We need a small AC servo motor for the people who build linear axes and planetary gearboxes into packaging, handling and assembly machines. They want one cable instead of two, and they want to point it where the machine has room. Plan on 20,000 a year. It should give 1.2 Nm continuously at 3,000 rpm and 5 Nm in bursts, and creep smoothly at low speed. It runs from a drive with a 325 V DC link, 4 A continuous and 20 A peak. The drive also wants absolute position and winding temperature, sent digitally at 5 V.

It bolts to a standard servo 60 face: spigot 50 h7 x 2.5 mm, four M4 bolts on a 70 mm circle, put in from the motor side. The shaft is 14 h6 and stands out 30 mm, with an M5 centre hole, and there must be a recess for an optional 15 x 30 x 7 seal. Belts and hubs put 300 N sideways on the middle of the shaft and 50 N along it. The cable has a 15-way M23 x 1 plug. Its outlet must turn by hand through at least 270 degrees, and take 80 N on its mouth and 4 Nm against the end of its travel. Keep the motor under 170 mm behind the mounting face, under 115 mm from the flange's underside to the top of the connector, and under 2.2 kg. It needs IP67 with the plug on, IP40 at the bare shaft, and 15,000 hours without greasing, in halls at 0 to 40 °C.

We have our own machining, winding, painting and assembly, and regular suppliers for castings, forgings, extrusions, sheet metal, stampings, plastics, rubber, electronics, plating and standard parts.

---

## What the loads come to

I design for some margin: 1.4 Nm rated, 5.6 Nm peak, 350 N radial and 65 N axial, with 100 N and 5 Nm on the cable outlet. Rated power is 1.4 Nm × 314 rad/s = 440 W.

The mounting bolts set the diameter. An M4 head is 7 mm across, so on the 70 mm circle its inner edge lies 31.5 mm from the axis. The housing's corner flutes come in to 30.2 mm. A 56 mm bore then leaves 2.2 mm of wall at the corners, and the crowned sides have room for M3 threads.

## Choosing the layout

| Choice | Alternative | Why it loses |
| --- | --- | --- |
| Nine teeth, ten poles, one coil per tooth | 30 slots, distributed winding | Slot pitch is 2π × 15.4 / 30 = 3.2 mm at the bore. With half of that as slot, two 0.2 mm liners take a quarter of its width |
| | Twelve teeth, ten poles | No sideways magnetic pull, but three more coils, and 60 cogging steps a turn instead of 90 |
| Separate teeth, wound singly | One-piece stator | Neighbouring coils end 0.5 mm apart, so no winding nozzle for 1.02 x 0.68 mm wire fits between them |
| Magnets set like spokes | Magnets on the surface | A pole has 9.4 mm of rotor surface. Spokes feed it from two 6 mm faces, 12 mm in all |
| Connector above the encoder | Connector on the back | The head stands 39.8 mm above its pad, so length becomes 147.5 + 39.8 = 187 mm |
| Aluminium housing | Steel housing | 775 mm² × 105.8 mm weighs 0.64 kg in steel and 0.22 kg in aluminium. The motor would reach 2.21 kg, which leaves nothing of the 2.2 kg allowed |

The cost of nine teeth is a pull of about 100 N on the rotor that turns with the field (an estimate). The bearing seats have to deal with it.

## Torque from a 30 mm rotor

The rotor is 30 mm across and 56 mm long, with a 0.4 mm air gap. Another 7 mm would give an eighth more torque, but the cable outlet, turned fully back, would then reach 176.5 mm behind the mounting face. Rated shear at the rotor's surface is 1.4 / (2π × 0.015² × 0.056) = 18 kPa, and 71 kPa at peak. Thirty blocks of 18.5 x 6 x 3 mm lie in ten pockets.

Each tooth carries 36 turns of flat wire, 0.9 x 0.56 mm bare, and three coils in series make a phase. At 3.4 A the wire carries 6.7 A/mm². I estimate 1.4 Nm at 3.4 A, 6.0 Nm at 18.3 A, and 28 V per 1,000 rpm between phases. At 3,000 rpm that is a peak of about 119 V, well inside 325 V.

The closed ring of teeth is ground to 56.09 mm and shrunk into the housing, at least 0.068 mm tight. Aluminium outgrows steel by about 11.5 µm/m per K, so the fit lasts 0.068 / (56 × 0.0000115) = 106 K, or to about 125 °C. Retaining compound backs it up.

## Holding a shaft that is pulled round

The bearings' centres are 93.5 mm apart, and 350 N acts 27.5 mm ahead of the front one. The front bearing carries 350 × 121 / 93.5 = 453 N and the rear one 103 N. From this load, the shaft's highest bending stress is in the relief at the rotor seat, 13.6 mm across: 7.9 Nm / 248 mm³ = 32 MPa.

A 6202 in the flange, between a lip and a retaining ring, takes thrust both ways. It is pressed 0.03 mm tight and bonded. A 6000 floats in the rear shield, so that the shaft can lengthen with heat. A wave washer takes out the play, and an O-ring in the seat stops the outer ring creeping round.

## Encoder and cable outlet

A bearingless inductive encoder has its hub on the shaft's end and its body on the rear shield. One with its own bearings would add wearing parts to a 15,000-hour motor. A thermistor on one coil plugs into the encoder, which sends both values on six wires.

The elbow turns in a base on the rear cover. A 15° tab and a 73° lug leave 360 - 88 = 272° of travel. The insert stands 4.4 mm out of the barrel, so its tip is 45.2 mm from the pivot's axis and 9.4 mm to either side. Turned fully back, it reaches 130.5 + 45.2 × cos 44° + 9.4 × sin 44° = 169.5 mm behind the mounting face. A 35° lug would give 310°, but let it reach 175 mm. A 3 mm O-ring squeezed into 2.3 mm seals the pivot and holds its setting by friction. Both looms cross the pivot along its axis, in a silicone sleeve, and slack beside the encoder takes up the twist.

At 5 Nm the stop carries 5,000 / 12.35 = 405 N on 1.7 x 1.9 mm, or 125 MPa. With 100 N on the mouth, 40.8 mm from the pivot's axis, the pivot's bending stress is at most about 17 MPa at its snap-ring groove.

## Pieces, materials and processes

At 20,000 a year, dies and moulds suit almost everything that isn't round.

| Pieces | Material | Process | What it asks of the shape |
| --- | --- | --- | --- |
| Housing | 6063-T6 | Extruded, sawn, bored, painted | One section throughout |
| Flange, shield, rear cover | A380 | Die-cast, fits turned | Draft, stock on the fits |
| Shaft | C45 | Turned, hardened and tempered, ground | Reliefs at ground shoulders |
| Teeth, rotor core | M270-35A, 0.35 mm | Stamped and interlocked | Webs of 1.5 sheets or more |
| End discs | 6061-T6 | Turned from tube | Non-magnetic; stock for balancing |
| Tooth and terminal insulators | PA6-GF30 V0 | Moulded | Draft, rounded wire path |
| Insert | PA6 V0 | Moulded | Draft, short core pins |
| Slot liners | Aramid paper | Die-cut, creased | Straight folds |
| Insulating band | Aramid paper | Wound on a mandrel | Plain tube |
| Coils | Enamelled copper | Wound on the tooth, varnished | Cheeks to hold the layers |
| Star board | FR4, four layers | Etched, drilled | Wide tracks |
| Base, elbow, hood | Zinc | Die-cast, plated | Draft, slides for cross bores |
| Hood seal | NBR | Moulded | Parting along the seam |
| Barrel | Brass C360 | Turned, plated | Thread reliefs |

Bearings, magnets, encoder, contacts, thermistor, O-rings, retaining rings, grommet, terminals and screws are bought.

## Getting the leads through

1. Insulate and wind each tooth, close the ring, solder on the star board and leads, and varnish.
2. Shrink the stator into the housing. Fit the band, thread the leads through the shield and shrink that in.
3. Build the rotor, press it into the flange's bearing, and press on the rear bearing. Guide it into the stator from the front.
4. Screw on the frame earth, tie the phases to the shield, and mount the encoder.
5. Build base and elbow onto the cover. Pass both looms up through the pivot, then latch the contacts in the insert ahead of the hood's nose.
6. Fit barrel and hood, plug in the encoder, fold the slack beside it and close the cover.

## Check against the brief

| Target | Verdict |
| --- | --- |
| 1.2 Nm continuous at 3,000 rpm, 4 A | To be tested; estimate 1.4 Nm at 3.4 A, winding temperature not yet proven |
| 5 Nm in bursts, 20 A | To be tested; estimate 6.0 Nm at 18.3 A |
| Smooth at low speed | To be tested |
| Absolute position and temperature at 5 V | 19-bit position at 5 V met by the bought encoder; its thermistor input and the drive's protocol are to be confirmed with supplier and buyer |
| Servo 60 face, shaft, seal recess, M23 plug | Met: spigot 50 h7 x 2.5 mm, four M4 holes on 70 mm, shaft 14 h6 x 30 mm with M5, recess 30 mm across and 7.7 mm deep, 15 contacts in M23 x 1 |
| 300 N radial, 50 N axial | Shaft met, 32 MPa at 350 N, or 96 MPa if the relief's notch triples it, against about 300 MPa for tempered C45 in rotating bending. The wave washer's preload (about 80 N hot) outweighs 65 N of thrust; bearing life to be worked out and tested |
| Outlet turns 270° | Met, 272° |
| 80 N and 4 Nm on the outlet | To be tested; stresses above |
| Length 170 mm | Met, 147.5 mm with the outlet forward or sideways, and nominally 169.5 mm with it turned fully back. A degree of play at the stop adds 0.4 mm, so the tolerances are still to be worked out; if they need more than 0.5 mm, the swivel must move forward |
| Height 115 mm | Met, 102 mm |
| Mass 2.2 kg | Met, about 1.8 kg |
| IP67 plugged, IP40 at the shaft | To be tested |
| 15,000 hours | To be tested, once the front bearing's rating life (side load, thrust, preload and magnetic pull) and the grease life at running temperature are worked out |
| 0 to 40 °C | To be tested at full load |

Weak spots still open:

- Resistance between phases is only about 1.1 ohm, because of the thick flat wire. The drive's current control has to be tuned for it, and the buyer has yet to say whether it can be.
- The turning magnetic pull loads both bearings all the time, and relies on the bond in front and the O-ring behind. Their grip on the outer rings, hot, has to be worked out before release.
- The feedback pairs have a braided sleeve but no screen, since a screened cable can't take the bend in the elbow. They run close to the phases for the last 50 mm or so, and need an interference test. If they fail it, they must get a screen that can take the bend.
- The hood seal is NBR, while the O-rings are FKM, so it is the seal to watch in heat. It must change to FKM unless the hood proves cool enough at full load.

design.py (build123d, millimetres) builds the pieces and their assembly, and ends with product, the parts list, where each made piece names the folder of its shop programs. Its other words: bodies: what moves as one, the first standing still; joins: how the copies of a body hold; joints: a tree, each at 0 in the pose drawn; holds_by: the pair that keeps a setting, or hand, or load; flexible: thin and springy; stops: copies that meet at the end of a range; order: each copy with the way it comes from, and how far; show: about six seconds of the product at work; stands: false if it is held, hung or bolted down; mounted: what a wall, door or bench holds; part_of: the larger machine; yearly: how many are made in a year; spec: the ratings, loads, sizes and flows of such a product; harnesses: wires and cables with their ends, holds and runs, cut to length; tolerances: datums, sizes and fits that matter, by piece. Part 1 of 2:

FILE: design.py
"""AC servo motor, frame 60: nine teeth, ten buried poles, absolute encoder, swivelling M23 connector."""

from math import cos, radians, sin, tan

from build123d import *


# Flange, servo 60. Stations (_AT) run rearward from its mounting face.
FLANGE, FLANGE_T, FLANGE_R = 62, 9, 6
SPIGOT_D, SPIGOT_H, SPIGOT_BORE = 50, 2.5, 44
BOLT_CIRCLE, BOLT_D = 70, 4.3
SEAL_D, SEAL_RIM, SEAL_FLOOR, LIP_D, LIP_T = 30, 33.5, 5.2, 25, 1.2  # recess for a 15 x 30 x 7 shaft seal
RIB_AT, POCKET_FLOOR, POCKET_ARC = -1.5, 4.5, 62
TIE_PITCH, TIE_SEAT, COUNTERBORE, CLEAR_M3 = (52, 34.6), 3.5, 6.5, 3.4
PLUG_D, PLUG_L, PLUG_BORE, PLUG_FLOOR, GLAND_AT = 54.96, 6.5, 50.4, 8, 11.5  # rear spigot and its O-ring
FLANGE_DRAFT = 1
CORD, GLAND_W, GLAND_DEPTH = 1.5, 2, 1.15  # the static O-rings, squeezed 23 % in their grooves
HUB_D, HUB_END, CIRCLIP_GROOVE, CIRCLIP_T = 42, 21.5, 37, 1.5  # DIN 472 for bore 35

# Housing and rear cover
RIDGE, FLUTE, FLUTE_R, CROWN_APEX, CROWN_R = (28.5, 20), 20.4, 4, 33, 85
HOUSING_L, COVER_L, COVER_SEAT, COVER_NOTCH = 105.8, 32.7, 25.6, 7
FRONT_BORE, BORE, TIE_THREAD, LEAD_IN = 55, 56, 11, 0.8  # the stator lands on the step between the bores
HOUSING_END = FLANGE_T + HOUSING_L
COVER_DRAFT = 0.6
BEVEL_H, BEVEL_SCALE = 3, 0.72  # round the cover's back
COVER_PLUG_D, COVER_PLUG_L, COVER_BORE, COVER_WALL = 56.96, 4, 52.6, 2.5  # its spigot carries an O-ring
PAD, PAD_TOP, SWIVEL_AT = 27.4, 31.2, 130.5
PAD_HOLE, PAD_THREAD, PAD_RIB = 18.4, 6.5, 21.5

# Shaft and bearings
SHAFT_D, SHAFT_OUT, SHOULDER_AT, END_THREAD, SHAFT_CHAMFER, RUN_OUT = 14, 30, -2, 12.5, 0.4, 1  # h6
CENTRE = (8.1, 5.3, 4)  # DIN 332 DS M5: mouth, guard bore, its depth
FRONT_BEARING, FRONT_AT = (15, 35, 11), 7  # 6202, fixed
REAR_BEARING, REAR_AT = (10, 26, 8), 102  # 6000, floating
COLLAR_D, SEAT_D, NECK_D, STUB_D, SHAFT_END, STUB_THREAD, STUB_CENTRE = 19.5, 14.02, 12.4, 7.99, 121, 6.5, 4.4
SEAT_BAND = [-0.002, 0.006]  # the rotor's seat, 14 p5 in the core's H6
BEARING_GRIP, SEAT_GRIP = 0.01, 0.03  # journals m5; front seat P6, tight up to 110 C
WAVE_D, WAVE_GAP, WAVE_T, WAVE_PRELOAD = (20, 25.7), 1.5, 0.4, 0.7  # 95 N cold, 80 N hot: more than the rated thrust

# Rotor
STACK_AT, STACK_L = 32, 56  # sheets of 0.35
POLES, ROWS, ROTOR_D, ROTOR_BORE = 10, 3, 30, 14
MAGNET, MAGNET_R, GLUE = (6, 3, 18.5), 11.3, 0.05  # set like spokes, like poles facing
RING_R, BARRIER, RIB_W, POCKET_MOUTH = 8, 0.8, 0.6, 2  # each pole hangs on the hub ring by one rib
DISC_D, DISC_BORE, DISC_T = 29, 13.99, 2.5

# Stator: nine T-shaped teeth, each with its share of the yoke, are wound singly and closed to a ring. A tooth points along X from the axis.
TEETH, STATOR_D, STATOR_BORE = 9, 56.09, 30.8  # shrink fit H6/u5: tight up to 125 C
STATOR_BAND = [-0.003, 0.01]  # 56 u5
TOOTH_W, SHOE_W, SHOE, YOKE = 5.2, 8, 16.3, 23.9
TONGUE_R, TONGUE_W, TONGUE_H = 26.75, 1.9, 0.3  # a shallow vee locates each tooth on the next
PEG_D, PEG_L, PEG_R, PEG_PITCH = 1.2, 2, 25.6, 4
SADDLE_H, SADDLE_R, CHEEK_H, CHEEK_T, CHEEK_R, POST_H = 2.8, 0.8, 7.2, 2.7, 27.2, 8.5
LINER_T, LINER_OUT, FLAP_OUT, SLOT_GAP = 0.2, 2, 6, 0.1  # a liner wraps each coil side and stands out past the stack
TURNS, WIRE, END_TURN = 36, (0.9, 0.56), 4.3  # flat wire, 1.02 x 0.68 over its enamel, in layers of 7, 7, 7, 7, 5 and 3
PIN_D, PIN_L, PIN_IN, PIN_GRIP, PIN_HOLE, PIN_PLACE, TAIL_L = 1.2, 8.5, 3.5, 0.01, 1.6, (25.3, 2.3), 2.4
BOARD_D, BOARD_BORE, BOARD_T, LEAD_R, LEAD_OFFSET = 55, 30, 1.6, 25.4, -16  # a lead is soldered beside each phase's first pin
BAND_T, BAND_PLAY = 0.2, 0.04  # insulates pins and board from the housing
SENSOR, CAP_WALL, CAP_L, SENSOR_R, SENSOR_TOOTH = (1.8, 4), 0.6, 17, 20.5, 3  # on a coil next to the star point
STACK_END, PITCH = STACK_AT + STACK_L, 360 / TEETH
COIL_FROM, COIL_TO, EYE_W = SHOE + LINER_T, YOKE - LINER_T, TOOTH_W + 2 * LINER_T
COIL_END, BOARD_AT = STACK_END + SADDLE_H + END_TURN, STACK_END + POST_H

# Rear bearing shield and encoder
SHIELD_D, SHIELD_SUNK, SHIELD_L, SHIELD_WALL, SHIELD_HUB, SHIELD_HUB_L = 57, 4.3, 5.5, 3, 32, 13.5
SHRINK, FLOAT = 0.06, 0.02  # on the shield's rim, H6/r6; in its bearing seat, F7, which the shrink fit closes a little
CREEP_GLAND = 28.6  # an O-ring in the seat lets the rear bearing slide, but not creep round
REGISTER_D, REGISTER_L, REGISTER_PLAY = 19, 2.5, 0.01  # centres the encoder; bored with the bearing seat
BOSS_R, BOSS_D, BOSS_ANGLES = 22, 6.6, (0, 180, 30)  # two for the encoder, one for the earth
ENCODER_D, ENCODER_L, EAR_T, ENCODER_HUB, ENCODER_WEB, HUB_GAP = 37, 22, 2, 13, 3, 0.4
RIM_END = SHIELD_SUNK + SHIELD_L

# What guards, holds and takes the leads. Angles run about the motor's axis, and 90 is up.
GROMMET_BORE, GROMMET_HOLE, GROMMET_D, GROMMET_LIP, GROMMET_R = 3, 5, 7.5, 1, 21  # round the phase leads, in the shield
CAP_HOLE = 4.5  # in the shield, for the thermistor's cap
BRIDGE, BRIDGE_BAR, BRIDGE_R, BRIDGE_ANGLE, TIE_SLOT = (3.2, 8.4, 4), 2, 22.6, 134, 3.4  # cast on the shield, for a cable tie 2.5 wide
HEADER_R, HEADER_L, HEADER_H, HEADER_DEPTH, HEADER_PITCH = 12.2, 4, 5, 3, 1.25  # side-entry JST GH on the encoder's back
DATA_HEADER, SENSOR_HEADER = (6, 195), (2, 20)  # ways and angle
EYE_R, EYE_DEPTH, EYE_BAR, EYE_ANGLE = 4.5, 2.6, (2.4, 1), 280  # a curved channel leads a tie under a bar on the encoder's back
LUG_D, LUG_L, LUG_BARREL, LUG_BORE = 6, 11, 5, 1.6  # ring terminal DIN 46234 3-1

# Connector, M23 x 1. Elbow and hood have their origin where swivel axis and barrel axis cross.
BARREL_Z = 57
BASE, BASE_R, BASE_SEAT, BASE_T, BASE_H, BASE_NECK, BASE_PITCH = 25.8, 3, 4.7, 6.3, 7.5, 22.6, 20
BASE_GLAND = 19  # inner wall of the groove under the base
TAB_ANGLE, TAB_ARC, TAB_R, TAB_H, SWIVEL = 246, 15, 15.3, 9.4, 272  # more would let the insert pass 170 behind the face
PIVOT_D, PIVOT_PLAY, PIVOT_L, PIVOT_BORE, PIVOT_GLAND = 15, 0.1, 10.5, 9, (19.6, 4.4)
PIVOT_RING, PIVOT_LEAD_IN = (14.5, 3), (20.6, 1.3)  # the ring holds the swivel with about 0.8 Nm
SLEEVE_D, SLEEVE_T, SLEEVE_OUT = 8, 0.7, 1  # guards both looms in the swivel, and stands out past its edge
SILL_RAMP = 1.6  # leads the wires from the sleeve past the sill
SNAP_GROOVE, SNAP_T, SNAP_D, SNAP_PLAY = 14.4, 1.2, 17.4, 0.15  # snap ring SW 15
SHELL_W, SHELL_TOP, SHELL_EAVE, SHELL_BOTTOM, SHELL_R = 27, 14, 13.2, -16.2, (1.6, 3.2)
NOSE_D, NOSE_X, NOSE_L, HOOD_BACK, ELBOW_BACK = 26.2, -24.5, 15, 1, 0.5
SEAM_X, SEAM_TOP, SEAM_R, SHELF_Z = -5.2, 6.5, 9, SHELL_BOTTOM - 0.2
HOOD_SCREW, HOOD_SEAT = (4.4, 10), 10.6
ROOM_R, ROOM_FLOOR, WELL_FLOOR, SILL_X, ELBOW_THREAD = 9.6, -10.2, -14.5, -3.2, 7
SEAL_W, SEAL_DEPTH, SEAL_PROUD, SEAL_GROOVE, SEAL_LIP = 1, 1.1, 0.35, 1.6, 0.7
CLEAT_X, CLEAT_L, CLEAT_W, CLEAT_H, CLEAT_SLOPE = -7.4, 3.2, 7, 3, 14  # a wedge that draws the hood's chin onto the seal
EARTH_POST, POST_THREAD, LUG_T, WASHER_T = (5.6, 0, 4.5), 5.6, 0.8, 0.4  # earths the head
SOCKET_D, SOCKET_PITCH, SOCKET_THREAD, SOCKET_L, TUNNEL_D = 22, 0.75, 8.2, 9.5, 18.4  # the barrel screws in, M22 x 0.75
KEY_W, KEY_L, KEY_R = 3, 2.4, 9.9  # three keys set the insert in the hood
FOOT_Z, SOCKET_CORE = PAD_TOP + BASE_H - BARREL_Z, SOCKET_D - SOCKET_PITCH
BARREL_L, BARREL_D, BARREL_BORE, THREAD_D, THREAD, FLATS = 16.3, 21.2, 19.5, 23, (4.6, 11), 22
RELIEF, RELIEF_D, RING_GROOVE, RING_ROOT, BARREL_COLLAR = 1.5, 21.6, (13.2, 15.2), 21, 23.5
TUBES_OUT, TUBE_CIRCLE, TUBE_ANGLES = 4.4, 6.35, (195, 245, 295, 345)
TUBE_D, TUBE_WALL = 4.7, 0.7
INSERT_FLOOR, INSERT_WEB, INSERT_COLLAR = 7.5, 3, 2.4
POWER_PIN, SIGNAL_PIN, DATA_PIN = (2, 2.6), (1, 1.6), (0.6, 0.9)  # tip and body
DATA_Y = 5.2  # middle of the ring of data pins
PIN_TIPS, EARTH_TIP = 1.5, 0.3  # behind the mouth: the earth mates first
PLAY, BARB, CRIMP_L, CHAMBER_D = 0.1, 0.5, 5.5, 3.6  # of the insert and its contacts
BARREL_END, INSERT_BACK = BARREL_L + SOCKET_L - INSERT_COLLAR - PLAY, INSERT_FLOOR + INSERT_WEB
CRIMP_END, SLEEVE_END = INSERT_BACK + CRIMP_L, FOOT_Z - PIVOT_L - SLEEVE_OUT
STANDING = (Align.CENTER, Align.CENTER, Align.MIN)


def polar(r, angle):
    return r * cos(radians(angle)), r * sin(radians(angle))


POWER_PLACES = [polar(TUBE_CIRCLE, a) for a in TUBE_ANGLES]
SIGNAL_PLACES = [polar(7.1, a) for a in (30, 52, 128, 150)]
DATA_PLACES = [(x, y + DATA_Y) for x, y in (polar(1.75, 60 * k) for k in range(6))]


def fourfold(*quarter):
    return [(x * c - y * s, x * s + y * c, *r) for c, s in ((1, 0), (0, 1), (-1, 0), (0, -1)) for x, y, *r in quarter]


BODY = fourfold((CROWN_APEX, 0, CROWN_R), (*RIDGE, 0.5), (FLUTE, FLUTE, FLUTE_R), (*RIDGE[::-1], 0.5))


def outline(corners, plane=Plane.XY):
    """A polygon; a third number rounds its corner."""
    with BuildSketch(plane) as sketch:
        Polygon(*[c[:2] for c in corners], align=None)
        for x, y, r in (c for c in corners if len(c) == 3):
            fillet(sketch.vertices().sort_by_distance((x, y, 0))[0], r)
    return sketch.sketch


def half(*corners):
    """Half a section to revolve, from (diameter, z) corners."""
    return outline([(d / 2, *rest) for d, *rest in corners], Plane.XZ)


def symmetric(*side):
    """An outline mirrored about X, from the corners above it, left to right."""
    return outline([(x, -y, *r) for x, y, *r in side] + list(side[::-1]))


def sector(r0, r1, middle, arc, z):
    with BuildSketch(Plane.XY.offset(z)) as sketch:
        Polygon((0, 0), polar(2 * r1, middle - arc / 2), polar(2 * r1, middle + arc / 2), align=None)
        Circle(r1, mode=Mode.INTERSECT)
        Circle(r0, mode=Mode.SUBTRACT)
    return sketch.sketch


def drafted(sketch, height, angle):
    """A prism whose walls lean in by the angle."""
    plane = Plane(sketch.face())
    plane = Plane(plane.origin, z_dir=plane.z_dir * height)
    with BuildPart() as part:
        extrude(sketch, abs(height), dir=plane.z_dir)
        draft(part.faces().sort_by(Axis(plane.origin, plane.z_dir))[1:-1], plane, angle)
    return part.part


def tapped(depth, d=3, core=2.5):
    """A blind tapped hole, down from z = 0."""
    drilled = depth + 3 * (d - core)
    with BuildPart() as part:
        revolve(half((0, 0), (d, 0), (d, -depth), (core, -depth), (core, -drilled), (0, -drilled - 0.3 * core)), Axis.Z)
    return part.part


def gland(d, middle):
    """The corners of an O-ring groove in a spigot."""
    front, rear = middle - GLAND_W / 2, middle + GLAND_W / 2
    return (d, front), (d - 2 * GLAND_DEPTH, front), (d - 2 * GLAND_DEPTH, rear), (d, rear)


def flange_cores():
    """Four pockets between the ribs in front; a ring groove and four holes behind."""
    with BuildPart() as part:
        with BuildSketch(Plane.XY.offset(RIB_AT)):
            with BuildLine(mode=Mode.PRIVATE):
                arc = CenterArc((0, 0), (SEAL_RIM + SPIGOT_BORE) / 4, -POCKET_ARC / 2, POCKET_ARC)
            with PolarLocations(0, 4):
                SlotArc(arc, (SPIGOT_BORE - SEAL_RIM) / 2 - 0.2)
        extrude(amount=POCKET_FLOOR - RIB_AT, dir=(0, 0, 1), taper=3)
        fillet(part.edges().group_by(Axis.Z)[-1], 0.8)
        revolve(half((SEAL_RIM - 0.1, -SPIGOT_H - 1), (SPIGOT_BORE + 0.1, -SPIGOT_H - 1), (SPIGOT_BORE - 0.1, RIB_AT), (SEAL_RIM + 0.1, RIB_AT)), Axis.Z)
        revolve(half((HUB_D - 0.8, HUB_END), (HUB_D, PLUG_FLOOR, 1), (SPIGOT_BORE + 1.6, PLUG_FLOOR, 0.5), (SPIGOT_BORE + 2.2, 2.5, 0.6),
                     (PLUG_BORE - 0.6, 2.5, 0.6), (PLUG_BORE + 0.3, HUB_END)), Axis.Z)
        with Locations((0, 0, 2.5)), GridLocations(*TIE_PITCH[::-1], 2, 2):
            Cone(1.6, 2, 8, align=STANDING)
    return part.part


def make_flange():
    seat, width = FRONT_BEARING[1] - SEAT_GRIP, FRONT_BEARING[2]
    lip, groove, plug_end = SEAL_FLOOR + LIP_T, FRONT_AT + width, FLANGE_T + PLUG_L
    with BuildPart() as part:
        with BuildSketch():
            RectangleRounded(FLANGE, FLANGE, FLANGE_R)
        extrude(amount=FLANGE_T, taper=FLANGE_DRAFT)
        chamfer(part.edges().group_by(Axis.Z)[0], 0.4)
        revolve(half((0, -SPIGOT_H), (SPIGOT_D - 0.8, -SPIGOT_H), (SPIGOT_D, 0.4 - SPIGOT_H), (SPIGOT_D, FLANGE_T), (PLUG_D, FLANGE_T),
                     *gland(PLUG_D, GLAND_AT), (PLUG_D, plug_end - 0.5), (PLUG_D - 1, plug_end), (HUB_D, plug_end), (HUB_D, HUB_END),
                     (0, HUB_END)), Axis.Z)
        revolve(half((0, -SPIGOT_H), (SEAL_D, -SPIGOT_H), (SEAL_D, SEAL_FLOOR), (LIP_D, SEAL_FLOOR), (LIP_D, lip), (seat - 4, lip),
                     (seat - 4, FRONT_AT), (seat, FRONT_AT), (seat, groove), (CIRCLIP_GROOVE, groove),
                     (CIRCLIP_GROOVE, groove + CIRCLIP_T + 0.1), (seat, groove + CIRCLIP_T + 0.1), (seat, HUB_END - 0.4),
                     (seat + 0.8, HUB_END), (0, HUB_END)), Axis.Z, mode=Mode.SUBTRACT)
        add(flange_cores(), mode=Mode.SUBTRACT)
        with Locations(Rot(180, 0, 0)):
            with PolarLocations(BOLT_CIRCLE / 2, 4, 45):
                CounterSinkHole(BOLT_D / 2, BOLT_D / 2 + 0.5, FLANGE_T, 90)
            with GridLocations(*TIE_PITCH, 2, 2):
                Hole(CLEAR_M3 / 2, FLANGE_T)
                CounterSinkHole(COUNTERBORE / 2, COUNTERBORE / 2 + 0.5, TIE_SEAT, 90)
    return part.part


def make_housing():
    shoulder, step = STACK_AT - FLANGE_T, HOUSING_L - RIM_END
    with BuildPart() as part:
        extrude(outline(BODY), HOUSING_L)
        revolve(half((0, 0), (FRONT_BORE + LEAD_IN, 0), (FRONT_BORE, LEAD_IN), (FRONT_BORE, shoulder), (BORE, shoulder), (BORE, step),
                     (SHIELD_D, step), (SHIELD_D, HOUSING_L - LEAD_IN), (SHIELD_D + LEAD_IN, HOUSING_L), (0, HOUSING_L)),
                Axis.Z, mode=Mode.SUBTRACT)
        hole = tapped(TIE_THREAD)
        with Locations(Rot(180, 0, 0), Pos(0, 0, HOUSING_L)), GridLocations(*TIE_PITCH, 2, 2):
            add(hole, mode=Mode.SUBTRACT)
    return part.part


PAD_PLANE = Plane((0, PAD_TOP, SWIVEL_AT - HOUSING_END), x_dir=(1, 0, 0), z_dir=(0, 1, 0))


def cover_room():
    """The cover's inside; two ribs take the connector's screws."""
    floor = COVER_L - COVER_WALL
    with BuildPart() as part:
        revolve(half((0, -COVER_PLUG_L), (COVER_BORE, -COVER_PLUG_L), (COVER_BORE - 1.4, floor - 1.7, 1.5), (COVER_BORE - 11, floor),
                     (0, floor)).rotate(Axis.Z, 90), Axis.Z)
        with BuildSketch(Plane.XY.offset(floor)):
            with GridLocations(BASE_PITCH, 0, 2, 1), Locations((0, PAD_RIB + 7)):
                SlotOverall(14, 7.2, rotation=90)
        extrude(amount=-floor, taper=1, mode=Mode.SUBTRACT)
    return part.part


def pad_hole():
    with BuildPart() as part:
        with BuildSketch(PAD_PLANE.offset(1)):
            Circle(PAD_HOLE / 2)
        extrude(amount=-12, taper=1.5)
    return part.part


def cover_casting():
    crowned = outline(fourfold((CROWN_APEX, 0, CROWN_R), (27, 27)))
    with BuildPart() as part:
        for z, size in ((0, BEVEL_SCALE + (1 - BEVEL_SCALE) * COVER_L / BEVEL_H), (COVER_L, BEVEL_SCALE)):
            with BuildSketch(Plane.XY.offset(z)):
                add(crowned.scale(size))
        loft()
        add(drafted(outline(BODY), COVER_L, COVER_DRAFT), mode=Mode.INTERSECT)
        with Locations((0, 0, COVER_SEAT)), GridLocations(*TIE_PITCH, 2, 2):
            Cone(COVER_NOTCH / 2, COVER_NOTCH / 2 + 0.4, COVER_L - COVER_SEAT, align=STANDING, mode=Mode.SUBTRACT)
        with BuildSketch(PAD_PLANE.offset(-2.5)):
            RectangleRounded(PAD + 0.4, PAD + 0.4, BASE_R + 1)
        extrude(amount=2.5, taper=5)
        add([cover_room(), pad_hole()], mode=Mode.SUBTRACT)
    return part.part


def make_rear_cover():
    with BuildPart() as part:
        revolve(half((0, -COVER_PLUG_L), (COVER_PLUG_D - 0.6, -COVER_PLUG_L), (COVER_PLUG_D, 0.3 - COVER_PLUG_L),
                     *gland(COVER_PLUG_D, -COVER_PLUG_L / 2), (COVER_PLUG_D, 0), (0, 0)), Axis.Z)
        add(cover_room(), mode=Mode.SUBTRACT)
        add(cover_casting())
        with GridLocations(*TIE_PITCH, 2, 2):
            Hole(CLEAR_M3 / 2)
        hole = tapped(PAD_THREAD)
        with Locations(PAD_PLANE), GridLocations(BASE_PITCH, BASE_PITCH, 2, 2):
            add(hole, mode=Mode.SUBTRACT)
    return part.part


def shaft_steps():
    """(diameter, from, to) of each step."""
    stations = [-SHAFT_OUT, SHOULDER_AT, FRONT_AT + FRONT_BEARING[2], STACK_AT - DISC_T, STACK_END + DISC_T + 1, REAR_AT,
                REAR_AT + REAR_BEARING[2] + 0.5, SHAFT_END]
    sizes = SHAFT_D, FRONT_BEARING[0] + BEARING_GRIP, COLLAR_D, SEAT_D, NECK_D, REAR_BEARING[0] + BEARING_GRIP, STUB_D
    return list(zip(sizes, stations, stations[1:]))


def shaft_reliefs():
    """(diameter, from) of the wheel's run-out at each ground shoulder."""
    return [(d - 0.4, rear - RUN_OUT if rear <= FRONT_AT + FRONT_BEARING[2] else front)
            for d, front, rear in shaft_steps() if d not in (COLLAR_D, NECK_D)]


def make_shaft():
    with BuildPart() as part:
        corners, c = [], SHAFT_CHAMFER
        for d, front, rear in shaft_steps():
            corners += [(d - 2 * c, front), (d, front + c)] if front < STACK_AT - DISC_T else [(d, front)]
            corners += [(d, rear - c), (d - 2 * c, rear)] if front > FRONT_AT else [(d, rear)]
        revolve(half((0, -SHAFT_OUT), *corners, (0, SHAFT_END)), Axis.Z)
        for d, z in shaft_reliefs():
            revolve(half((d, z), (d + 1, z), (d + 1, z + RUN_OUT), (d, z + RUN_OUT)), Axis.Z, mode=Mode.SUBTRACT)
        front, rear = tapped(END_THREAD, 5, 4.2), tapped(STUB_THREAD)
        with Locations(Pos(0, 0, -SHAFT_OUT) * Rot(180, 0, 0)):
            add(front, mode=Mode.SUBTRACT)
            CounterSinkHole(CENTRE[1] / 2, CENTRE[0] / 2, CENTRE[2], 60)
        with Locations((0, 0, SHAFT_END)):
            add(rear, mode=Mode.SUBTRACT)
            CounterSinkHole(1.5, STUB_CENTRE / 2, 2, 60)
    return part.part


def make_rotor_core(bore=ROTOR_BORE):
    lean, lip, flank = radians(180 / POLES), MAGNET_R + MAGNET[0] / 2 + GLUE, MAGNET[1] / 2 + GLUE
    barrier = [(x, x * tan(lean) - RIB_W / 2 / cos(lean)) for x in (RING_R, RING_R + BARRIER)]
    pocket = symmetric(*barrier, (RING_R + BARRIER, flank), (lip, flank), (lip, POCKET_MOUTH / 2), (ROTOR_D, POCKET_MOUTH / 2))
    with BuildPart() as part:
        with BuildSketch():
            Circle(ROTOR_D / 2)
            Circle(bore / 2, mode=Mode.SUBTRACT)
            with PolarLocations(0, POLES):
                add(pocket, mode=Mode.SUBTRACT)
        extrude(amount=STACK_L)
    return part.part


def make_end_disc():
    with BuildPart() as part:
        revolve(half((DISC_BORE, 0), (DISC_D, 0), (DISC_D, DISC_T), (DISC_BORE, DISC_T)), Axis.Z)
    return part.part


def slot_side(x, gap):
    """The y at x that stays a gap short of the slot's middle."""
    return x * tan(radians(PITCH / 2)) - gap / cos(radians(PITCH / 2))


def make_stator_tooth(outside=STATOR_D):
    vee = [(TONGUE_R - TONGUE_W / 2, 0), (TONGUE_R, TONGUE_H), (TONGUE_R + TONGUE_W / 2, 0), (outside, 0)]
    groove, tongue = ([tuple(Vector(p).rotate(Axis.Z, side * PITCH / 2))[:2] for p in vee] for side in (-1, 1))
    flank = [(0, SHOE_W / 2), (SHOE, SHOE_W / 2, 0.4), (SHOE, TOOTH_W / 2, 0.4), (YOKE, TOOTH_W / 2, 0.4), (YOKE, slot_side(YOKE, 0))]
    with BuildPart() as part:
        with BuildSketch():
            add(outline([*[(x, -y, *r) for x, y, *r in flank], *groove, *tongue[::-1], *flank[::-1]]))
            Circle(outside / 2, mode=Mode.INTERSECT)
        extrude(amount=STACK_L)
        Hole(STATOR_BORE / 2)
        with Locations((PEG_R, 0)), GridLocations(0, PEG_PITCH, 1, 2):
            Hole(PEG_D / 2 + 0.05)
    return part.part


def make_tooth_insulator():
    """A saddle between two cheeks as wide as the coil; two pegs locate it on the tooth."""
    inner, outer, w = STATOR_BORE / 2 + 0.05, YOKE + CHEEK_T, TOOTH_W / 2
    with BuildPart() as part:
        with BuildSketch():
            add(symmetric((YOKE, slot_side(YOKE, SLOT_GAP)), (outer, slot_side(outer, SLOT_GAP))))
            Circle(CHEEK_R, mode=Mode.INTERSECT)
            add(symmetric((inner - 0.3, slot_side(inner - 0.3, 0.3)), (SHOE, slot_side(SHOE, 0.3))))
            Circle(inner, mode=Mode.SUBTRACT)
        extrude(amount=CHEEK_H, taper=0.5)
        with BuildSketch(Plane.YZ.offset(SHOE - 0.3)):
            add(outline([(-w, 0), (w, 0), (w, SADDLE_H, SADDLE_R), (-w, SADDLE_H, SADDLE_R)]))
        extrude(amount=YOKE - SHOE + 0.6)
        with Locations((PEG_R, 0, -PEG_L)), GridLocations(0, PEG_PITCH, 1, 2):
            Cylinder(PEG_D / 2, PEG_L, align=STANDING)
    return part.part


def make_terminal_insulator():
    """Its outer cheek carries two pins, its post the board."""
    with BuildPart() as part:
        add(make_tooth_insulator())
        with BuildSketch(Plane.XY.offset(CHEEK_H)), Locations((PIN_PLACE[0], 0)):
            Rectangle(2, 2)
        extrude(amount=POST_H - CHEEK_H, taper=1)
        with Locations((PIN_PLACE[0], 0, CHEEK_H)), GridLocations(0, 2 * PIN_PLACE[1], 1, 2):
            Hole((PIN_D - PIN_GRIP) / 2, PIN_IN)
    return part.part


LINER_SEAM, LINER_STEP = 0.4, TOOTH_W / 2 + 1  # from the corner where its two edges meet; where the long part begins


def make_slot_liner():
    """Lies on shoe, flank and yoke, and is folded back over the coil. z = 0 is the middle of the stack."""
    seam, r = (SHOE, slot_side(SHOE, SLOT_GAP / 2)), 2 * LINER_T
    section = outline([seam, (SHOE, TOOTH_W / 2, r), (YOKE, TOOTH_W / 2, r), (YOKE, slot_side(YOKE, SLOT_GAP / 2), r)])
    with BuildPart() as part:
        with BuildSketch() as folded:
            add(section)
            offset(amount=-LINER_T, mode=Mode.SUBTRACT)
            with Locations(seam):
                Rectangle(2 * LINER_SEAM, 2 * LINER_SEAM, mode=Mode.SUBTRACT)
        extrude(amount=STACK_L / 2 + LINER_OUT, both=True)
        with BuildSketch():
            with Locations((SHOE + LINER_SEAM, LINER_STEP)):
                Rectangle(YOKE, YOKE, align=Align.MIN)
            add(folded.sketch, mode=Mode.INTERSECT)
        extrude(amount=STACK_L / 2 + FLAP_OUT, both=True)
    return part.part


def make_coil():
    """Wound about X, on the middle of the stack. Its tinned ends go round their pins clear of the cheek, against the board's pads."""
    eye, (wide, thick) = STACK_L + 2 * SADDLE_H, WIRE
    with BuildPart() as part:
        for x in (COIL_FROM, COIL_TO):
            with BuildSketch(Plane.YZ.offset(x)):
                RectangleRounded(2 * slot_side(x, SLOT_GAP / 2 + LINER_T), eye + 2 * END_TURN, SADDLE_R + END_TURN)
        loft()
        with BuildSketch(Plane.YZ):
            RectangleRounded(EYE_W, eye, SADDLE_R)
        extrude(amount=YOKE, mode=Mode.SUBTRACT)
        chamfer(part.faces().filter_by(Plane.YZ).edges(), LINER_T)
        with Locations((PIN_PLACE[0], 0, STACK_L / 2 + POST_H - wide)), GridLocations(0, 2 * PIN_PLACE[1], 1, 2):
            with Locations((-TAIL_L, 0, 0)):
                Box(wide, thick, 2 * wide)
                Box(TAIL_L, thick, wide, align=(Align.MIN, Align.CENTER, Align.MIN))
            Cylinder(PIN_D / 2 + thick, wide, align=STANDING)
            Cylinder(PIN_D / 2, wide, align=STANDING, mode=Mode.SUBTRACT)
    return part.part


TOOTH_ANGLES = [k * PITCH for k in range(TEETH)]
LEAD_ANGLES, SENSOR_ANGLE = [a + LEAD_OFFSET for a in TOOTH_ANGLES[::3]], TOOTH_ANGLES[SENSOR_TOOTH - 1]
COIL_PINS = [(Rot(0, 0, a) * Pos(PIN_PLACE[0], side * PIN_PLACE[1])).position for a in TOOTH_ANGLES for side in (-1, 1)]
SENSOR_HOLE, GROMMET_ANGLE = SENSOR[0] + 2 * CAP_WALL + 0.4, LEAD_ANGLES[1]


def make_star_board():
    with BuildPart() as part:
        with BuildSketch():
            Circle(BOARD_D / 2)
            Circle(BOARD_BORE / 2, mode=Mode.SUBTRACT)
            with Locations(*COIL_PINS, *[polar(LEAD_R, a) for a in LEAD_ANGLES]):
                Circle(PIN_HOLE / 2, mode=Mode.SUBTRACT)
            with Locations(polar(SENSOR_R, SENSOR_ANGLE)):
                Circle(SENSOR_HOLE / 2, mode=Mode.SUBTRACT)
        extrude(amount=BOARD_T)
    return part.part


def make_insulating_band():
    """Lines the bore from the stack to the shield."""
    with BuildPart() as part:
        Cylinder((BORE - BAND_PLAY) / 2, HOUSING_END - RIM_END - STACK_END - 0.5, align=STANDING)
        Hole((BORE - BAND_PLAY) / 2 - BAND_T)
    return part.part


SHIELD_FLOOR = HOUSING_END - REAR_AT - REAR_BEARING[2] - WAVE_GAP
CREEP_Z = HOUSING_END - REAR_AT - REAR_BEARING[2] / 2


def bridge_window():
    """The die reaches through the web to form the underside of the tie bridge."""
    with BuildPart() as part:
        with BuildSketch(Plane.XY.offset(SHIELD_SUNK - BRIDGE[2] + BRIDGE_BAR)), PolarLocations(BRIDGE_R, 1, -BRIDGE_ANGLE):
            RectangleRounded(BRIDGE[0] + 1, TIE_SLOT, 0.5)
        extrude(amount=SHIELD_L, taper=-4)
    return part.part


def shield_casting(stock=0):
    """The encoder's face is z = 0; Z points forward. Stock lies on the faces that are turned."""
    rim, seat, floor, web = SHIELD_D + SHRINK, REAR_BEARING[1] + FLOAT, SHIELD_FLOOR + stock, SHIELD_SUNK + SHIELD_WALL
    with BuildPart() as part:
        revolve(half((REGISTER_D - 1.6 * stock, -stock), (SHIELD_HUB, -stock), (SHIELD_HUB + 0.6, SHIELD_SUNK, 0.8), (rim + 2 * stock, SHIELD_SUNK),
                     (rim + stock, RIM_END + stock), (SHIELD_D - 5, RIM_END + stock), (SHIELD_D - 5.4, web, 1), (SHIELD_HUB + 0.6, web, 1),
                     (SHIELD_HUB, SHIELD_HUB_L), (seat + 1, SHIELD_HUB_L), (seat - stock, SHIELD_HUB_L - 0.5), (seat - 3 * stock, floor),
                     (REGISTER_D - stock, floor)), Axis.Z)
        with Locations(*[(*polar(BOSS_R, -a), -stock) for a in BOSS_ANGLES]):
            Cone(BOSS_D / 2, BOSS_D / 2 + 0.25, SHIELD_SUNK + stock, align=STANDING)
        with BuildSketch(Plane.XY.offset(SHIELD_SUNK)), PolarLocations(BRIDGE_R, 1, -BRIDGE_ANGLE):
            RectangleRounded(*BRIDGE[:2], 1)
        extrude(amount=-BRIDGE[2], taper=3)
        fillet(part.edges(Select.LAST).group_by(Axis.Z)[0], 0.6)
        add(bridge_window(), mode=Mode.SUBTRACT)
        for d, r, angle in ((GROMMET_HOLE, GROMMET_R, GROMMET_ANGLE), (CAP_HOLE, SENSOR_R, SENSOR_ANGLE)):
            with Locations((*polar(r, -angle), SHIELD_SUNK)):
                Cone(d / 2, d / 2 + 0.15, SHIELD_WALL, align=STANDING, mode=Mode.SUBTRACT)
    return part.part


def make_bearing_shield():
    with BuildPart() as part:
        add(shield_casting())
        with Locations((0, 0, CREEP_Z)):
            Cylinder(CREEP_GLAND / 2, GLAND_W, mode=Mode.SUBTRACT)
        with Locations(*[polar(BOSS_R, -a) for a in BOSS_ANGLES]):
            Hole(1.5)
    return part.part


def make_connector_base():
    bore, (seat, depth), (mouth, lead_in) = PIVOT_D + PIVOT_PLAY, PIVOT_GLAND, PIVOT_LEAD_IN
    with BuildPart() as part:
        with BuildSketch(Plane.XY.offset(BASE_SEAT)):
            RectangleRounded(BASE, BASE, BASE_R)
        extrude(amount=-BASE_SEAT, taper=1)
        with BuildSketch(Plane.XY.offset(BASE_SEAT)):
            RectangleRounded(BASE, BASE, BASE_R)
        extrude(amount=BASE_T - BASE_SEAT)
        fillet(part.edges().group_by(Axis.Z)[-1], 1.2)
        revolve(half((0, BASE_SEAT), (BASE_NECK + 2.4, BASE_SEAT + 0.4), (BASE_NECK, BASE_T + 0.6), (BASE_NECK, BASE_H), (0, BASE_H)), Axis.Z)
        extrude(sector(BASE_NECK / 2 + 0.2, TAB_R, TAB_ANGLE, TAB_ARC, BASE_SEAT), TAB_H - BASE_SEAT, taper=0.6)
        with GridLocations(BASE_PITCH, BASE_PITCH, 2, 2):
            Cone(CLEAR_M3 / 2 + 0.1, CLEAR_M3 / 2, BASE_SEAT, align=STANDING, mode=Mode.SUBTRACT)
            with Locations((0, 0, BASE_SEAT)):
                Cone(3, 3.1, TAB_H - BASE_SEAT, align=STANDING, mode=Mode.SUBTRACT)
        revolve(half((0, 0), (bore, 0), (bore, BASE_H - depth), (seat, BASE_H - depth), (seat, BASE_H - lead_in), (mouth, BASE_H), (0, BASE_H)),
                Axis.Z, mode=Mode.SUBTRACT)
        revolve(half((BASE_GLAND - 0.1, 0), (BASE_GLAND + 2 * GLAND_W + 0.1, 0), (BASE_GLAND + 2 * GLAND_W, GLAND_DEPTH), (BASE_GLAND, GLAND_DEPTH)),
                Axis.Z, mode=Mode.SUBTRACT)
    return part.part


def shell_section(x):
    """The section of hood and elbow; its sides lean in from the barrel's axis."""
    w, lean = SHELL_W / 2, tan(radians(1))
    side = [(w + SHELL_BOTTOM * lean, SHELL_BOTTOM, SHELL_R[1]), (w, 0), (w - SHELL_EAVE * lean, SHELL_EAVE, SHELL_R[0])]
    return outline([*side, (0, SHELL_TOP + 0.45, 95), *[(-y, *rest) for y, *rest in side[::-1]]], Plane.YZ.offset(x))


def shell(back):
    """Straight behind the nose, then round about an upright axis at x = back."""
    with BuildPart() as part:
        extrude(shell_section(back), NOSE_X + NOSE_L - back, dir=(1, 0, 0))
        revolve(shell_section(back).split(Plane.XZ), Axis((back, 0, 0), (0, 0, 1)), 180)
    return part.part


def below_seam(lift=0):
    """The elbow's side of the curved seam."""
    x = SEAM_X - lift
    with BuildPart() as part:
        extrude(outline([(-30, -40), (30, -40), (30, SEAM_TOP + lift), (x + 0.2, SEAM_TOP + lift, SEAM_R + lift), (x - 0.3, SHELF_Z),
                         (-30, SHELF_Z)], Plane.XZ), 30, both=True)
    return part.part


def screw_bosses(shrink=0):
    with BuildPart() as part:
        with Locations((HOOD_SCREW[0], 0, 0)), GridLocations(0, 2 * HOOD_SCREW[1], 1, 2):
            Cone(4.9 - shrink, 4.2 - shrink, 40)
    return part.part


def elbow_room(grow=0):
    """The room for the wires, between the screw bosses."""
    with BuildPart() as part:
        with BuildSketch(Plane.XY.offset(ROOM_FLOOR - grow)):
            with Locations((-10, 0)):
                SlotCenterToCenter(20, 2 * (ROOM_R + grow))
        extrude(amount=30, taper=-1)
        fillet(part.edges().group_by(Axis.Z)[0], 3 + grow)
        add(screw_bosses(grow), mode=Mode.SUBTRACT)
    return part.part


def seal_band(width, proud):
    """A band along the middle of the seal's groove, from its floor to beyond the seam."""
    middle = SEAL_LIP + SEAL_GROOVE / 2
    with BuildPart() as part:
        add(elbow_room(middle + width / 2))
        add(below_seam(proud), mode=Mode.INTERSECT)
        add(below_seam(-SEAL_DEPTH), mode=Mode.SUBTRACT)
        add(elbow_room(middle - width / 2), mode=Mode.SUBTRACT)
    return part.part


def make_hood_seal():
    return seal_band(SEAL_W, SEAL_PROUD)


def elbow_well():
    """Deepens the room behind the groove's sill."""
    with BuildPart() as part:
        with BuildSketch(Plane.XY.offset(WELL_FLOOR)):
            Circle(ROOM_R - 0.3)
            split(bisect_by=Plane.YZ.offset(SILL_X))
        extrude(amount=ROOM_FLOOR - WELL_FLOOR + 3, taper=-1)
        add(screw_bosses(), mode=Mode.SUBTRACT)
    return part.part


def cleat(play=0):
    """Stands on the elbow's shelf; the hood's chin rides down its sloping back."""
    top, back = SHELF_Z + CLEAT_H + 10 * play, CLEAT_X + play
    with BuildPart() as part:
        extrude(outline([(CLEAT_X - CLEAT_L, SHELF_Z), (back, SHELF_Z), (back - (top - SHELF_Z) * tan(radians(CLEAT_SLOPE)), top),
                         (CLEAT_X - CLEAT_L + 0.2, top)], Plane.XZ), CLEAT_W / 2 + 10 * play, both=True)
    return part.part


SNAP_Z = FOOT_Z - BASE_H - SNAP_PLAY  # top of the snap ring's groove


def pivot_bore():
    """The sleeve's seat, and the ramp under the sill."""
    end, top = FOOT_Z - PIVOT_L, WELL_FLOOR + SILL_RAMP
    with BuildPart() as part:
        revolve(half((0, end), (PIVOT_BORE + 0.5, end), (PIVOT_BORE, WELL_FLOOR), (SLEEVE_D, WELL_FLOOR), (-2 * SILL_X - 0.2, top), (0, top)), Axis.Z)
    return part.part


def elbow_casting():
    end = FOOT_Z - PIVOT_L
    with BuildPart() as part:
        add(shell(ELBOW_BACK))
        revolve(half((0, end), (PIVOT_D - 1, end), (PIVOT_D, end + 0.5), (PIVOT_D, SNAP_Z - SNAP_T - 0.1), (SNAP_GROOVE, SNAP_Z - SNAP_T - 0.1),
                     (SNAP_GROOVE, SNAP_Z), (PIVOT_D, SNAP_Z), (PIVOT_D, FOOT_Z), (BASE_NECK, FOOT_Z), (BASE_NECK + 0.2, SHELL_BOTTOM + 2),
                     (0, SHELL_BOTTOM + 2)), Axis.Z)
        extrude(sector(10, 13.2, TAB_ANGLE - 180, 360 - SWIVEL - TAB_ARC, FOOT_Z), 4.7)  # stop lug
        add(below_seam(), mode=Mode.INTERSECT)
        add(cleat())
        add([elbow_room(), elbow_well(), seal_band(SEAL_GROOVE, 1), pivot_bore()], mode=Mode.SUBTRACT)
    return part.part


def make_elbow():
    with BuildPart() as part:
        add(elbow_casting())
        hole = tapped(ELBOW_THREAD)
        with Locations((HOOD_SCREW[0], 0, SEAM_TOP)), GridLocations(0, 2 * HOOD_SCREW[1], 1, 2):
            add(hole, mode=Mode.SUBTRACT)
    return part.part


def hood_nose():
    """Flows from the round face at the barrel into the shell's section."""
    rim = shell_section(0).face().outer_wire()
    sections = []
    for along, full in ((0, 0), (0.35, 0.65), (0.7, 0.94)):
        blend = lambda p: p.normalized() * NOSE_D / 2 * (1 - full) + p * full + Vector(NOSE_X + along * NOSE_L, 0, 0)
        sections.append(Wire([Edge.make_three_point_arc(*(blend(e @ t) for t in (0, 0.5, 1))) for e in rim.edges()]))
    return Solid.make_loft([*sections, rim.moved(Pos(NOSE_X + NOSE_L, 0, 0))])


def hood_hollow():
    with BuildPart() as part:
        add(drafted(Pos(2.2, 0, -5) * outline([(-6.5, -6, 4), (6.5, -6, 4), (6.5, 6, 4), (-6.5, 6, 4)]), 16, 1.5))
        fillet(part.edges().group_by(Axis.Z)[-1], 1.5)
    return part.part


def hood_belly():
    """Cores out the underside of the nose."""
    with BuildPart() as part:
        add(drafted(outline([(-15, -10, 2), (-8, -10, 2), (-8, 10, 2), (-15, 10, 2)], Plane.XY.offset(SHELL_BOTTOM - 1)), 8, 2))
        Cylinder(TUNNEL_D / 2 + 3, 40, rotation=(0, 90, 0), mode=Mode.SUBTRACT)
    return part.part


def insert_keys(play=0):
    """Behind the insert's collar, at the top and both sides. z = 0 is the barrel's mouth."""
    with BuildPart() as part:
        with Locations((0, 0, BARREL_END + INSERT_COLLAR)), PolarLocations(KEY_R - 0.6, 3, angular_range=270):
            Box(1.2 + 2 * play, KEY_W + 2 * play, KEY_L + 3 * play, align=STANDING)
    return part.part


TO_MOUTH = Pos(NOSE_X - BARREL_L, 0, 0) * Plane.YZ.location


def hood_tunnel(stock):
    floor = NOSE_X + SOCKET_L
    with BuildPart() as part:
        revolve(outline([(NOSE_X, 0), (NOSE_X, SOCKET_CORE / 2 - stock / 2), (floor, SOCKET_CORE / 2 - stock), (floor, TUNNEL_D / 2),
                         (-1.5, TUNNEL_D / 2 - 0.25), (-1.5, 0)]), Axis.X)
        add(TO_MOUTH * insert_keys(PLAY))
    return part.part


def hood_casting(stock=0):
    with BuildPart() as part:
        add(shell(HOOD_BACK))
        add(hood_nose())
        with BuildSketch(Plane((NOSE_X, 0, SHELL_TOP + 0.4)).rotated((0, 1.6, 0))):  # the arrow shows where the plug's key lies
            add(outline([(-1, 0, 0.7), (NOSE_L + 1, -4.6), (NOSE_L + 1, 4.6)]))
        extrude(amount=-2, taper=-8)
        add(below_seam(), mode=Mode.SUBTRACT)
        add(hood_tunnel(stock), mode=Mode.SUBTRACT)
        add(hood_hollow(), mode=Mode.SUBTRACT)
        add([hood_belly(), cleat(PLAY / 2)], mode=Mode.SUBTRACT)
        with Locations(EARTH_POST):
            Cone(3.2, 3.45, 7, align=STANDING)
        with Locations((HOOD_SCREW[0], 0, HOOD_SEAT)), GridLocations(0, 2 * HOOD_SCREW[1], 1, 2):
            Cone(3.1, 3.3, 5, align=STANDING, mode=Mode.SUBTRACT)
            Cone(CLEAR_M3 / 2 - 0.05, CLEAR_M3 / 2 + 0.1, 10, mode=Mode.SUBTRACT)
        for angle in (-21, 21):
            extrude(sector(10.2, 12.2, angle, 29, SHELL_TOP), -4.5, taper=2, mode=Mode.SUBTRACT)
    return part.part


def make_hood():
    with BuildPart() as part:
        add(hood_casting())
        with Locations(Plane.YZ.offset(NOSE_X)):
            Cylinder(SOCKET_D / 2, SOCKET_THREAD, align=STANDING, mode=Mode.SUBTRACT)
        add(Pos(EARTH_POST) * Rot(180, 0, 0) * tapped(POST_THREAD), mode=Mode.SUBTRACT)
    return part.part


def make_barrel():
    (start, end), (g0, g1) = THREAD, RING_GROOVE
    with BuildPart() as part:
        revolve(half((BARREL_BORE, 0), (BARREL_D - 0.6, 0), (BARREL_D, 0.3), (BARREL_D, start), (THREAD_D, start + 0.9), (THREAD_D, end),
                     (RELIEF_D, end), (RELIEF_D, end + RELIEF), (THREAD_D, end + RELIEF), (THREAD_D, g0), (RING_ROOT, g0), (RING_ROOT, g1),
                     (BARREL_COLLAR, g1), (BARREL_COLLAR, BARREL_L), (RING_ROOT, BARREL_L), (RING_ROOT, BARREL_L + RELIEF),
                     (SOCKET_D, BARREL_L + RELIEF), (SOCKET_D, BARREL_END - 0.5), (SOCKET_D - 1, BARREL_END), (BARREL_BORE, BARREL_END)), Axis.Z)
        with GridLocations(FLATS + 4, 0, 2, 1):
            Box(4, THREAD_D, 2 * end + 1, mode=Mode.SUBTRACT)
    return part.part

def make_insert():
    """z = 0 is the barrel's mouth."""
    d, tube, chamber = BARREL_BORE - PLAY, TUBE_D / 2 + TUBE_WALL + 0.12, CRIMP_L + 1.5
    with BuildPart() as part:
        revolve(half((0, INSERT_FLOOR), (d - 1.95, INSERT_FLOOR), (d - 1.75, 0.2), (d - 0.45, 0.2), (d, BARREL_END), (SOCKET_CORE - 0.3, BARREL_END),
                     (SOCKET_CORE - 0.2, BARREL_END + INSERT_COLLAR), (d - 2.4, BARREL_END + INSERT_COLLAR), (d - 2.8, INSERT_BACK),
                     (0, INSERT_BACK)), Axis.Z)
        add(insert_keys())
        with BuildSketch(Plane.XY.offset(INSERT_FLOOR), mode=Mode.PRIVATE) as crescent:
            with BuildLine():
                end, inner, outer = TUBE_ANGLES[-1], TUBE_CIRCLE - tube, TUBE_CIRCLE + tube
                notch = RadiusArc((0, -inner), polar(inner, end), -inner)
                nose = JernArc(notch @ 1, notch % 1, tube, -90)
                roof = PolarLine(nose @ 1, (outer**2 - tube**2) ** 0.5 - TUBE_CIRCLE, end)
                RadiusArc(roof @ 1, (0, -outer), outer)
                mirror(about=Plane.YZ)
            make_face()
        add(drafted(crescent.sketch, -INSERT_FLOOR - TUBES_OUT, 0.7))
        with BuildSketch(Plane.XY.offset(-TUBES_OUT)):
            with Locations(*POWER_PLACES):
                Circle(TUBE_D / 2)
        extrude(amount=INSERT_FLOOR + TUBES_OUT, taper=0.7, mode=Mode.SUBTRACT)
        add(drafted(Pos(0, 0, INSERT_WEB) * crescent.sketch, chamber, 0.7))  # walls between the power crimps
        with Locations((0, 0, INSERT_BACK)), Locations(*POWER_PLACES):
            Cone(CHAMBER_D / 2 - 0.1, CHAMBER_D / 2, chamber, align=STANDING, mode=Mode.SUBTRACT)
        for places, (_, body) in (([(0, 0), *POWER_PLACES], POWER_PIN), (SIGNAL_PLACES, SIGNAL_PIN), (DATA_PLACES, DATA_PIN)):
            with Locations(*places):
                Hole((body + PLAY) / 2)
    return part.part


# Bought parts


def make_bearing(bore, outside, width):
    """Balls, cage and seals are drawn as one with the outer ring"""
    split, land, middle = bore + 0.32 * (outside - bore), outside - 0.22 * (outside - bore), width / 2
    race = [(split, middle + 2), (split - 2, middle), (split, middle - 2)]
    with BuildPart() as inner:
        revolve(half((bore, 0), (bore, width), (split, width), *race, (split, 0)), Axis.Z)
    with BuildPart() as outer:
        revolve(half((split, 0.3), (land, 0.3), (land, 0), (outside, 0), (outside, width), (land, width), (land, width - 0.3),
                     (split, width - 0.3), *race), Axis.Z)
    return inner.part, outer.part


def make_open_ring(bore, outside, width):
    """A retaining ring, of even width and without lugs"""
    with BuildPart() as part:
        revolve(half((bore, 0), (outside, 0), (outside, width), (bore, width)), Axis.Z, 335)
    return part.part


def make_wave_washer():
    rise = (WAVE_GAP + WAVE_PRELOAD - WAVE_T) / 2
    rims = [Edge.make_spline([(*polar(d / 2, a), rise * cos(radians(3 * a))) for a in range(0, 360, 15)], periodic=True) for d in WAVE_D]
    with BuildPart() as part:
        add(Solid.extrude(Face.make_surface_from_curves(*rims), (0, 0, WAVE_T)))
    return part.part


def make_o_ring(bore, cord):
    with BuildPart() as part:
        Torus((bore + cord) / 2, cord / 2)
    return part.part


def make_screw(length, head=(5.5, 3, 0.3), cross=False):
    """M3, with a six-lobe T10 or a cross recess; head: diameter, height, edge radius."""
    d, h, r = head
    with BuildPart() as part:
        revolve(half((0, -length), (2.3, -length), (3, 0.35 - length), (3, 0), (d, 0), (d, h, r), (0, h)), Axis.Z)
        with BuildSketch(Plane.XY.offset(h)):
            if cross:
                Rectangle(4.6, 0.7)
                Rectangle(0.7, 3.2)
                Rectangle(1.5, 1.5, rotation=45)
            else:
                Circle(1.45)
                with PolarLocations(1.5, 6):
                    Circle(0.5, mode=Mode.SUBTRACT)
        extrude(amount=-1.3, mode=Mode.SUBTRACT)
    return part.part


def make_contact(tip, body, start=PIN_TIPS):
    """A crimp pin; its sprung barb and its collar latch it in the insert's web. z = 0 is the barrel's mouth."""
    wide, barb = body + BARB, INSERT_FLOOR - 1.5 * PLAY
    with BuildPart() as part:
        revolve(half((0, start), (tip, start, 0.4 * tip), (tip, barb - 1.5), (wide, barb), (body, barb), (body, INSERT_BACK), (wide, INSERT_BACK),
                     (wide, INSERT_BACK + 1), (body, INSERT_BACK + 1), (body, CRIMP_END), (0, CRIMP_END)), Axis.Z)
    return part.part


def make_lead_sleeve():
    with BuildPart() as part:
        Cylinder(SLEEVE_D / 2 + SLEEVE_T, WELL_FLOOR - SLEEVE_END, align=STANDING)
        Hole(SLEEVE_D / 2)
    return part.part


def make_magnet():
    with BuildPart() as part:
        Box(*MAGNET)
    return part.part


def make_coil_pin():
    with BuildPart() as part:
        Cylinder(PIN_D / 2, PIN_L, align=STANDING)
    return part.part


def make_thermistor():
    with BuildPart() as part:
        Cylinder(SENSOR[0] / 2, SENSOR[1], align=STANDING)
    return part.part


def make_sensor_cap():
    """Reinforced insulation round the thermistor and its leads, as far as the encoder's side of the shield."""
    with BuildPart() as part:
        Cylinder(SENSOR[0] / 2 + CAP_WALL, CAP_L, align=STANDING)
        with Locations((0, 0, CAP_L)):
            Hole(SENSOR[0] / 2, CAP_L - CAP_WALL)
    return part.part


def make_grommet():
    """z = 0 is the middle of its groove."""
    groove, end = SHIELD_WALL / 2, SHIELD_WALL / 2 + GROMMET_LIP
    side = [(GROMMET_HOLE, groove), (GROMMET_D, groove), (GROMMET_D, end, 0.6), (GROMMET_BORE, end, 0.8)]
    with BuildPart() as part:
        revolve(half(*side, *[(d, -z, *r) for d, z, *r in side[::-1]]), Axis.Z)
    return part.part


def make_encoder_body():
    with BuildPart() as part:
        with BuildSketch():
            SlotCenterToCenter(2 * BOSS_R, BOSS_D)
        extrude(amount=EAR_T)
        Cylinder(ENCODER_D / 2, ENCODER_L, align=STANDING)
        fillet(part.edges().group_by(Axis.Z)[-1], 0.6)
        with Locations((0, 0, -REGISTER_L)):
            Cylinder((REGISTER_D - REGISTER_PLAY) / 2, REGISTER_L, align=STANDING)
        Hole(ENCODER_HUB / 2 + HUB_GAP)
        with GridLocations(2 * BOSS_R, 0, 2, 1):
            Hole(CLEAR_M3 / 2)
        for ways, angle in (DATA_HEADER, SENSOR_HEADER):
            plug_w = (ways + 1) * HEADER_PITCH
            with Locations(Rot(0, 0, angle) * Pos(HEADER_R, 0, ENCODER_L + HEADER_H / 2) * Rot(90, 0, 0)):
                Box(plug_w + 1.5, HEADER_H, HEADER_L, align=STANDING)
                Box(plug_w + 0.1, HEADER_H - 0.7, HEADER_DEPTH, align=STANDING, mode=Mode.SUBTRACT)
        with Locations((0, 0, ENCODER_L)), PolarLocations(HEADER_R, 1, EYE_ANGLE):
            with Locations((0, 0, EYE_R - EYE_DEPTH)):
                Cylinder(EYE_R, TIE_SLOT, rotation=(90, 0, 0), mode=Mode.SUBTRACT)
            Box(EYE_BAR[0], TIE_SLOT, EYE_BAR[1], align=(Align.CENTER, Align.CENTER, Align.MAX))
    return part.part


def make_encoder_hub():
    floor = SHAFT_END - HOUSING_END
    with BuildPart() as part:
        revolve(half((8, 0), (ENCODER_HUB, 0), (ENCODER_HUB, floor + ENCODER_WEB), (CLEAR_M3, floor + ENCODER_WEB), (CLEAR_M3, floor), (8, floor)), Axis.Z)
    return part.part


def make_earth_lug():
    """Its barrel points along X."""
    r = LUG_BORE / 2 + LUG_T
    with BuildPart() as part:
        with BuildSketch():
            Circle(LUG_D / 2)
            Rectangle(LUG_L - LUG_BARREL + 1, 2 * r, align=(Align.MIN, Align.CENTER))
            Circle(1.6, mode=Mode.SUBTRACT)
        extrude(amount=LUG_T)
        with BuildSketch(Plane.YZ.offset(LUG_L)), Locations((0, r)):
            Circle(r - 0.05)
            Circle(LUG_BORE / 2, mode=Mode.SUBTRACT)
        extrude(amount=-LUG_BARREL)
    return part.part


def make_lock_washer():
    """Drawn flat and without its teeth"""
    with BuildPart() as part:
        Cylinder(3, WASHER_T, align=STANDING)
        Hole(1.6)
    return part.part


# Places
AXIS_Z = FLANGE / 2
HEAD = Pos(SWIVEL_AT, 0, AXIS_Z + BARREL_Z)
BASE_PLACE = Pos(SWIVEL_AT, 0, AXIS_Z + PAD_TOP)
MOUTH = HEAD * TO_MOUTH
FLIP = Rot(180, 0, 0)


def at(x, angle=0):
    """On the motor's axis at station x: Z runs rearward, Y is up."""
    return Pos(x, 0, AXIS_Z) * Plane.YZ.location * Rot(0, 0, angle)


def grid(across, up):
    return GridLocations(across, up, 2, 2).local_locations


EARTHS = [at(HOUSING_END, BOSS_ANGLES[2]) * Pos(BOSS_R, 0) * Rot(0, 0, 108), HEAD * Pos(EARTH_POST) * FLIP * Rot(0, 0, 150)]
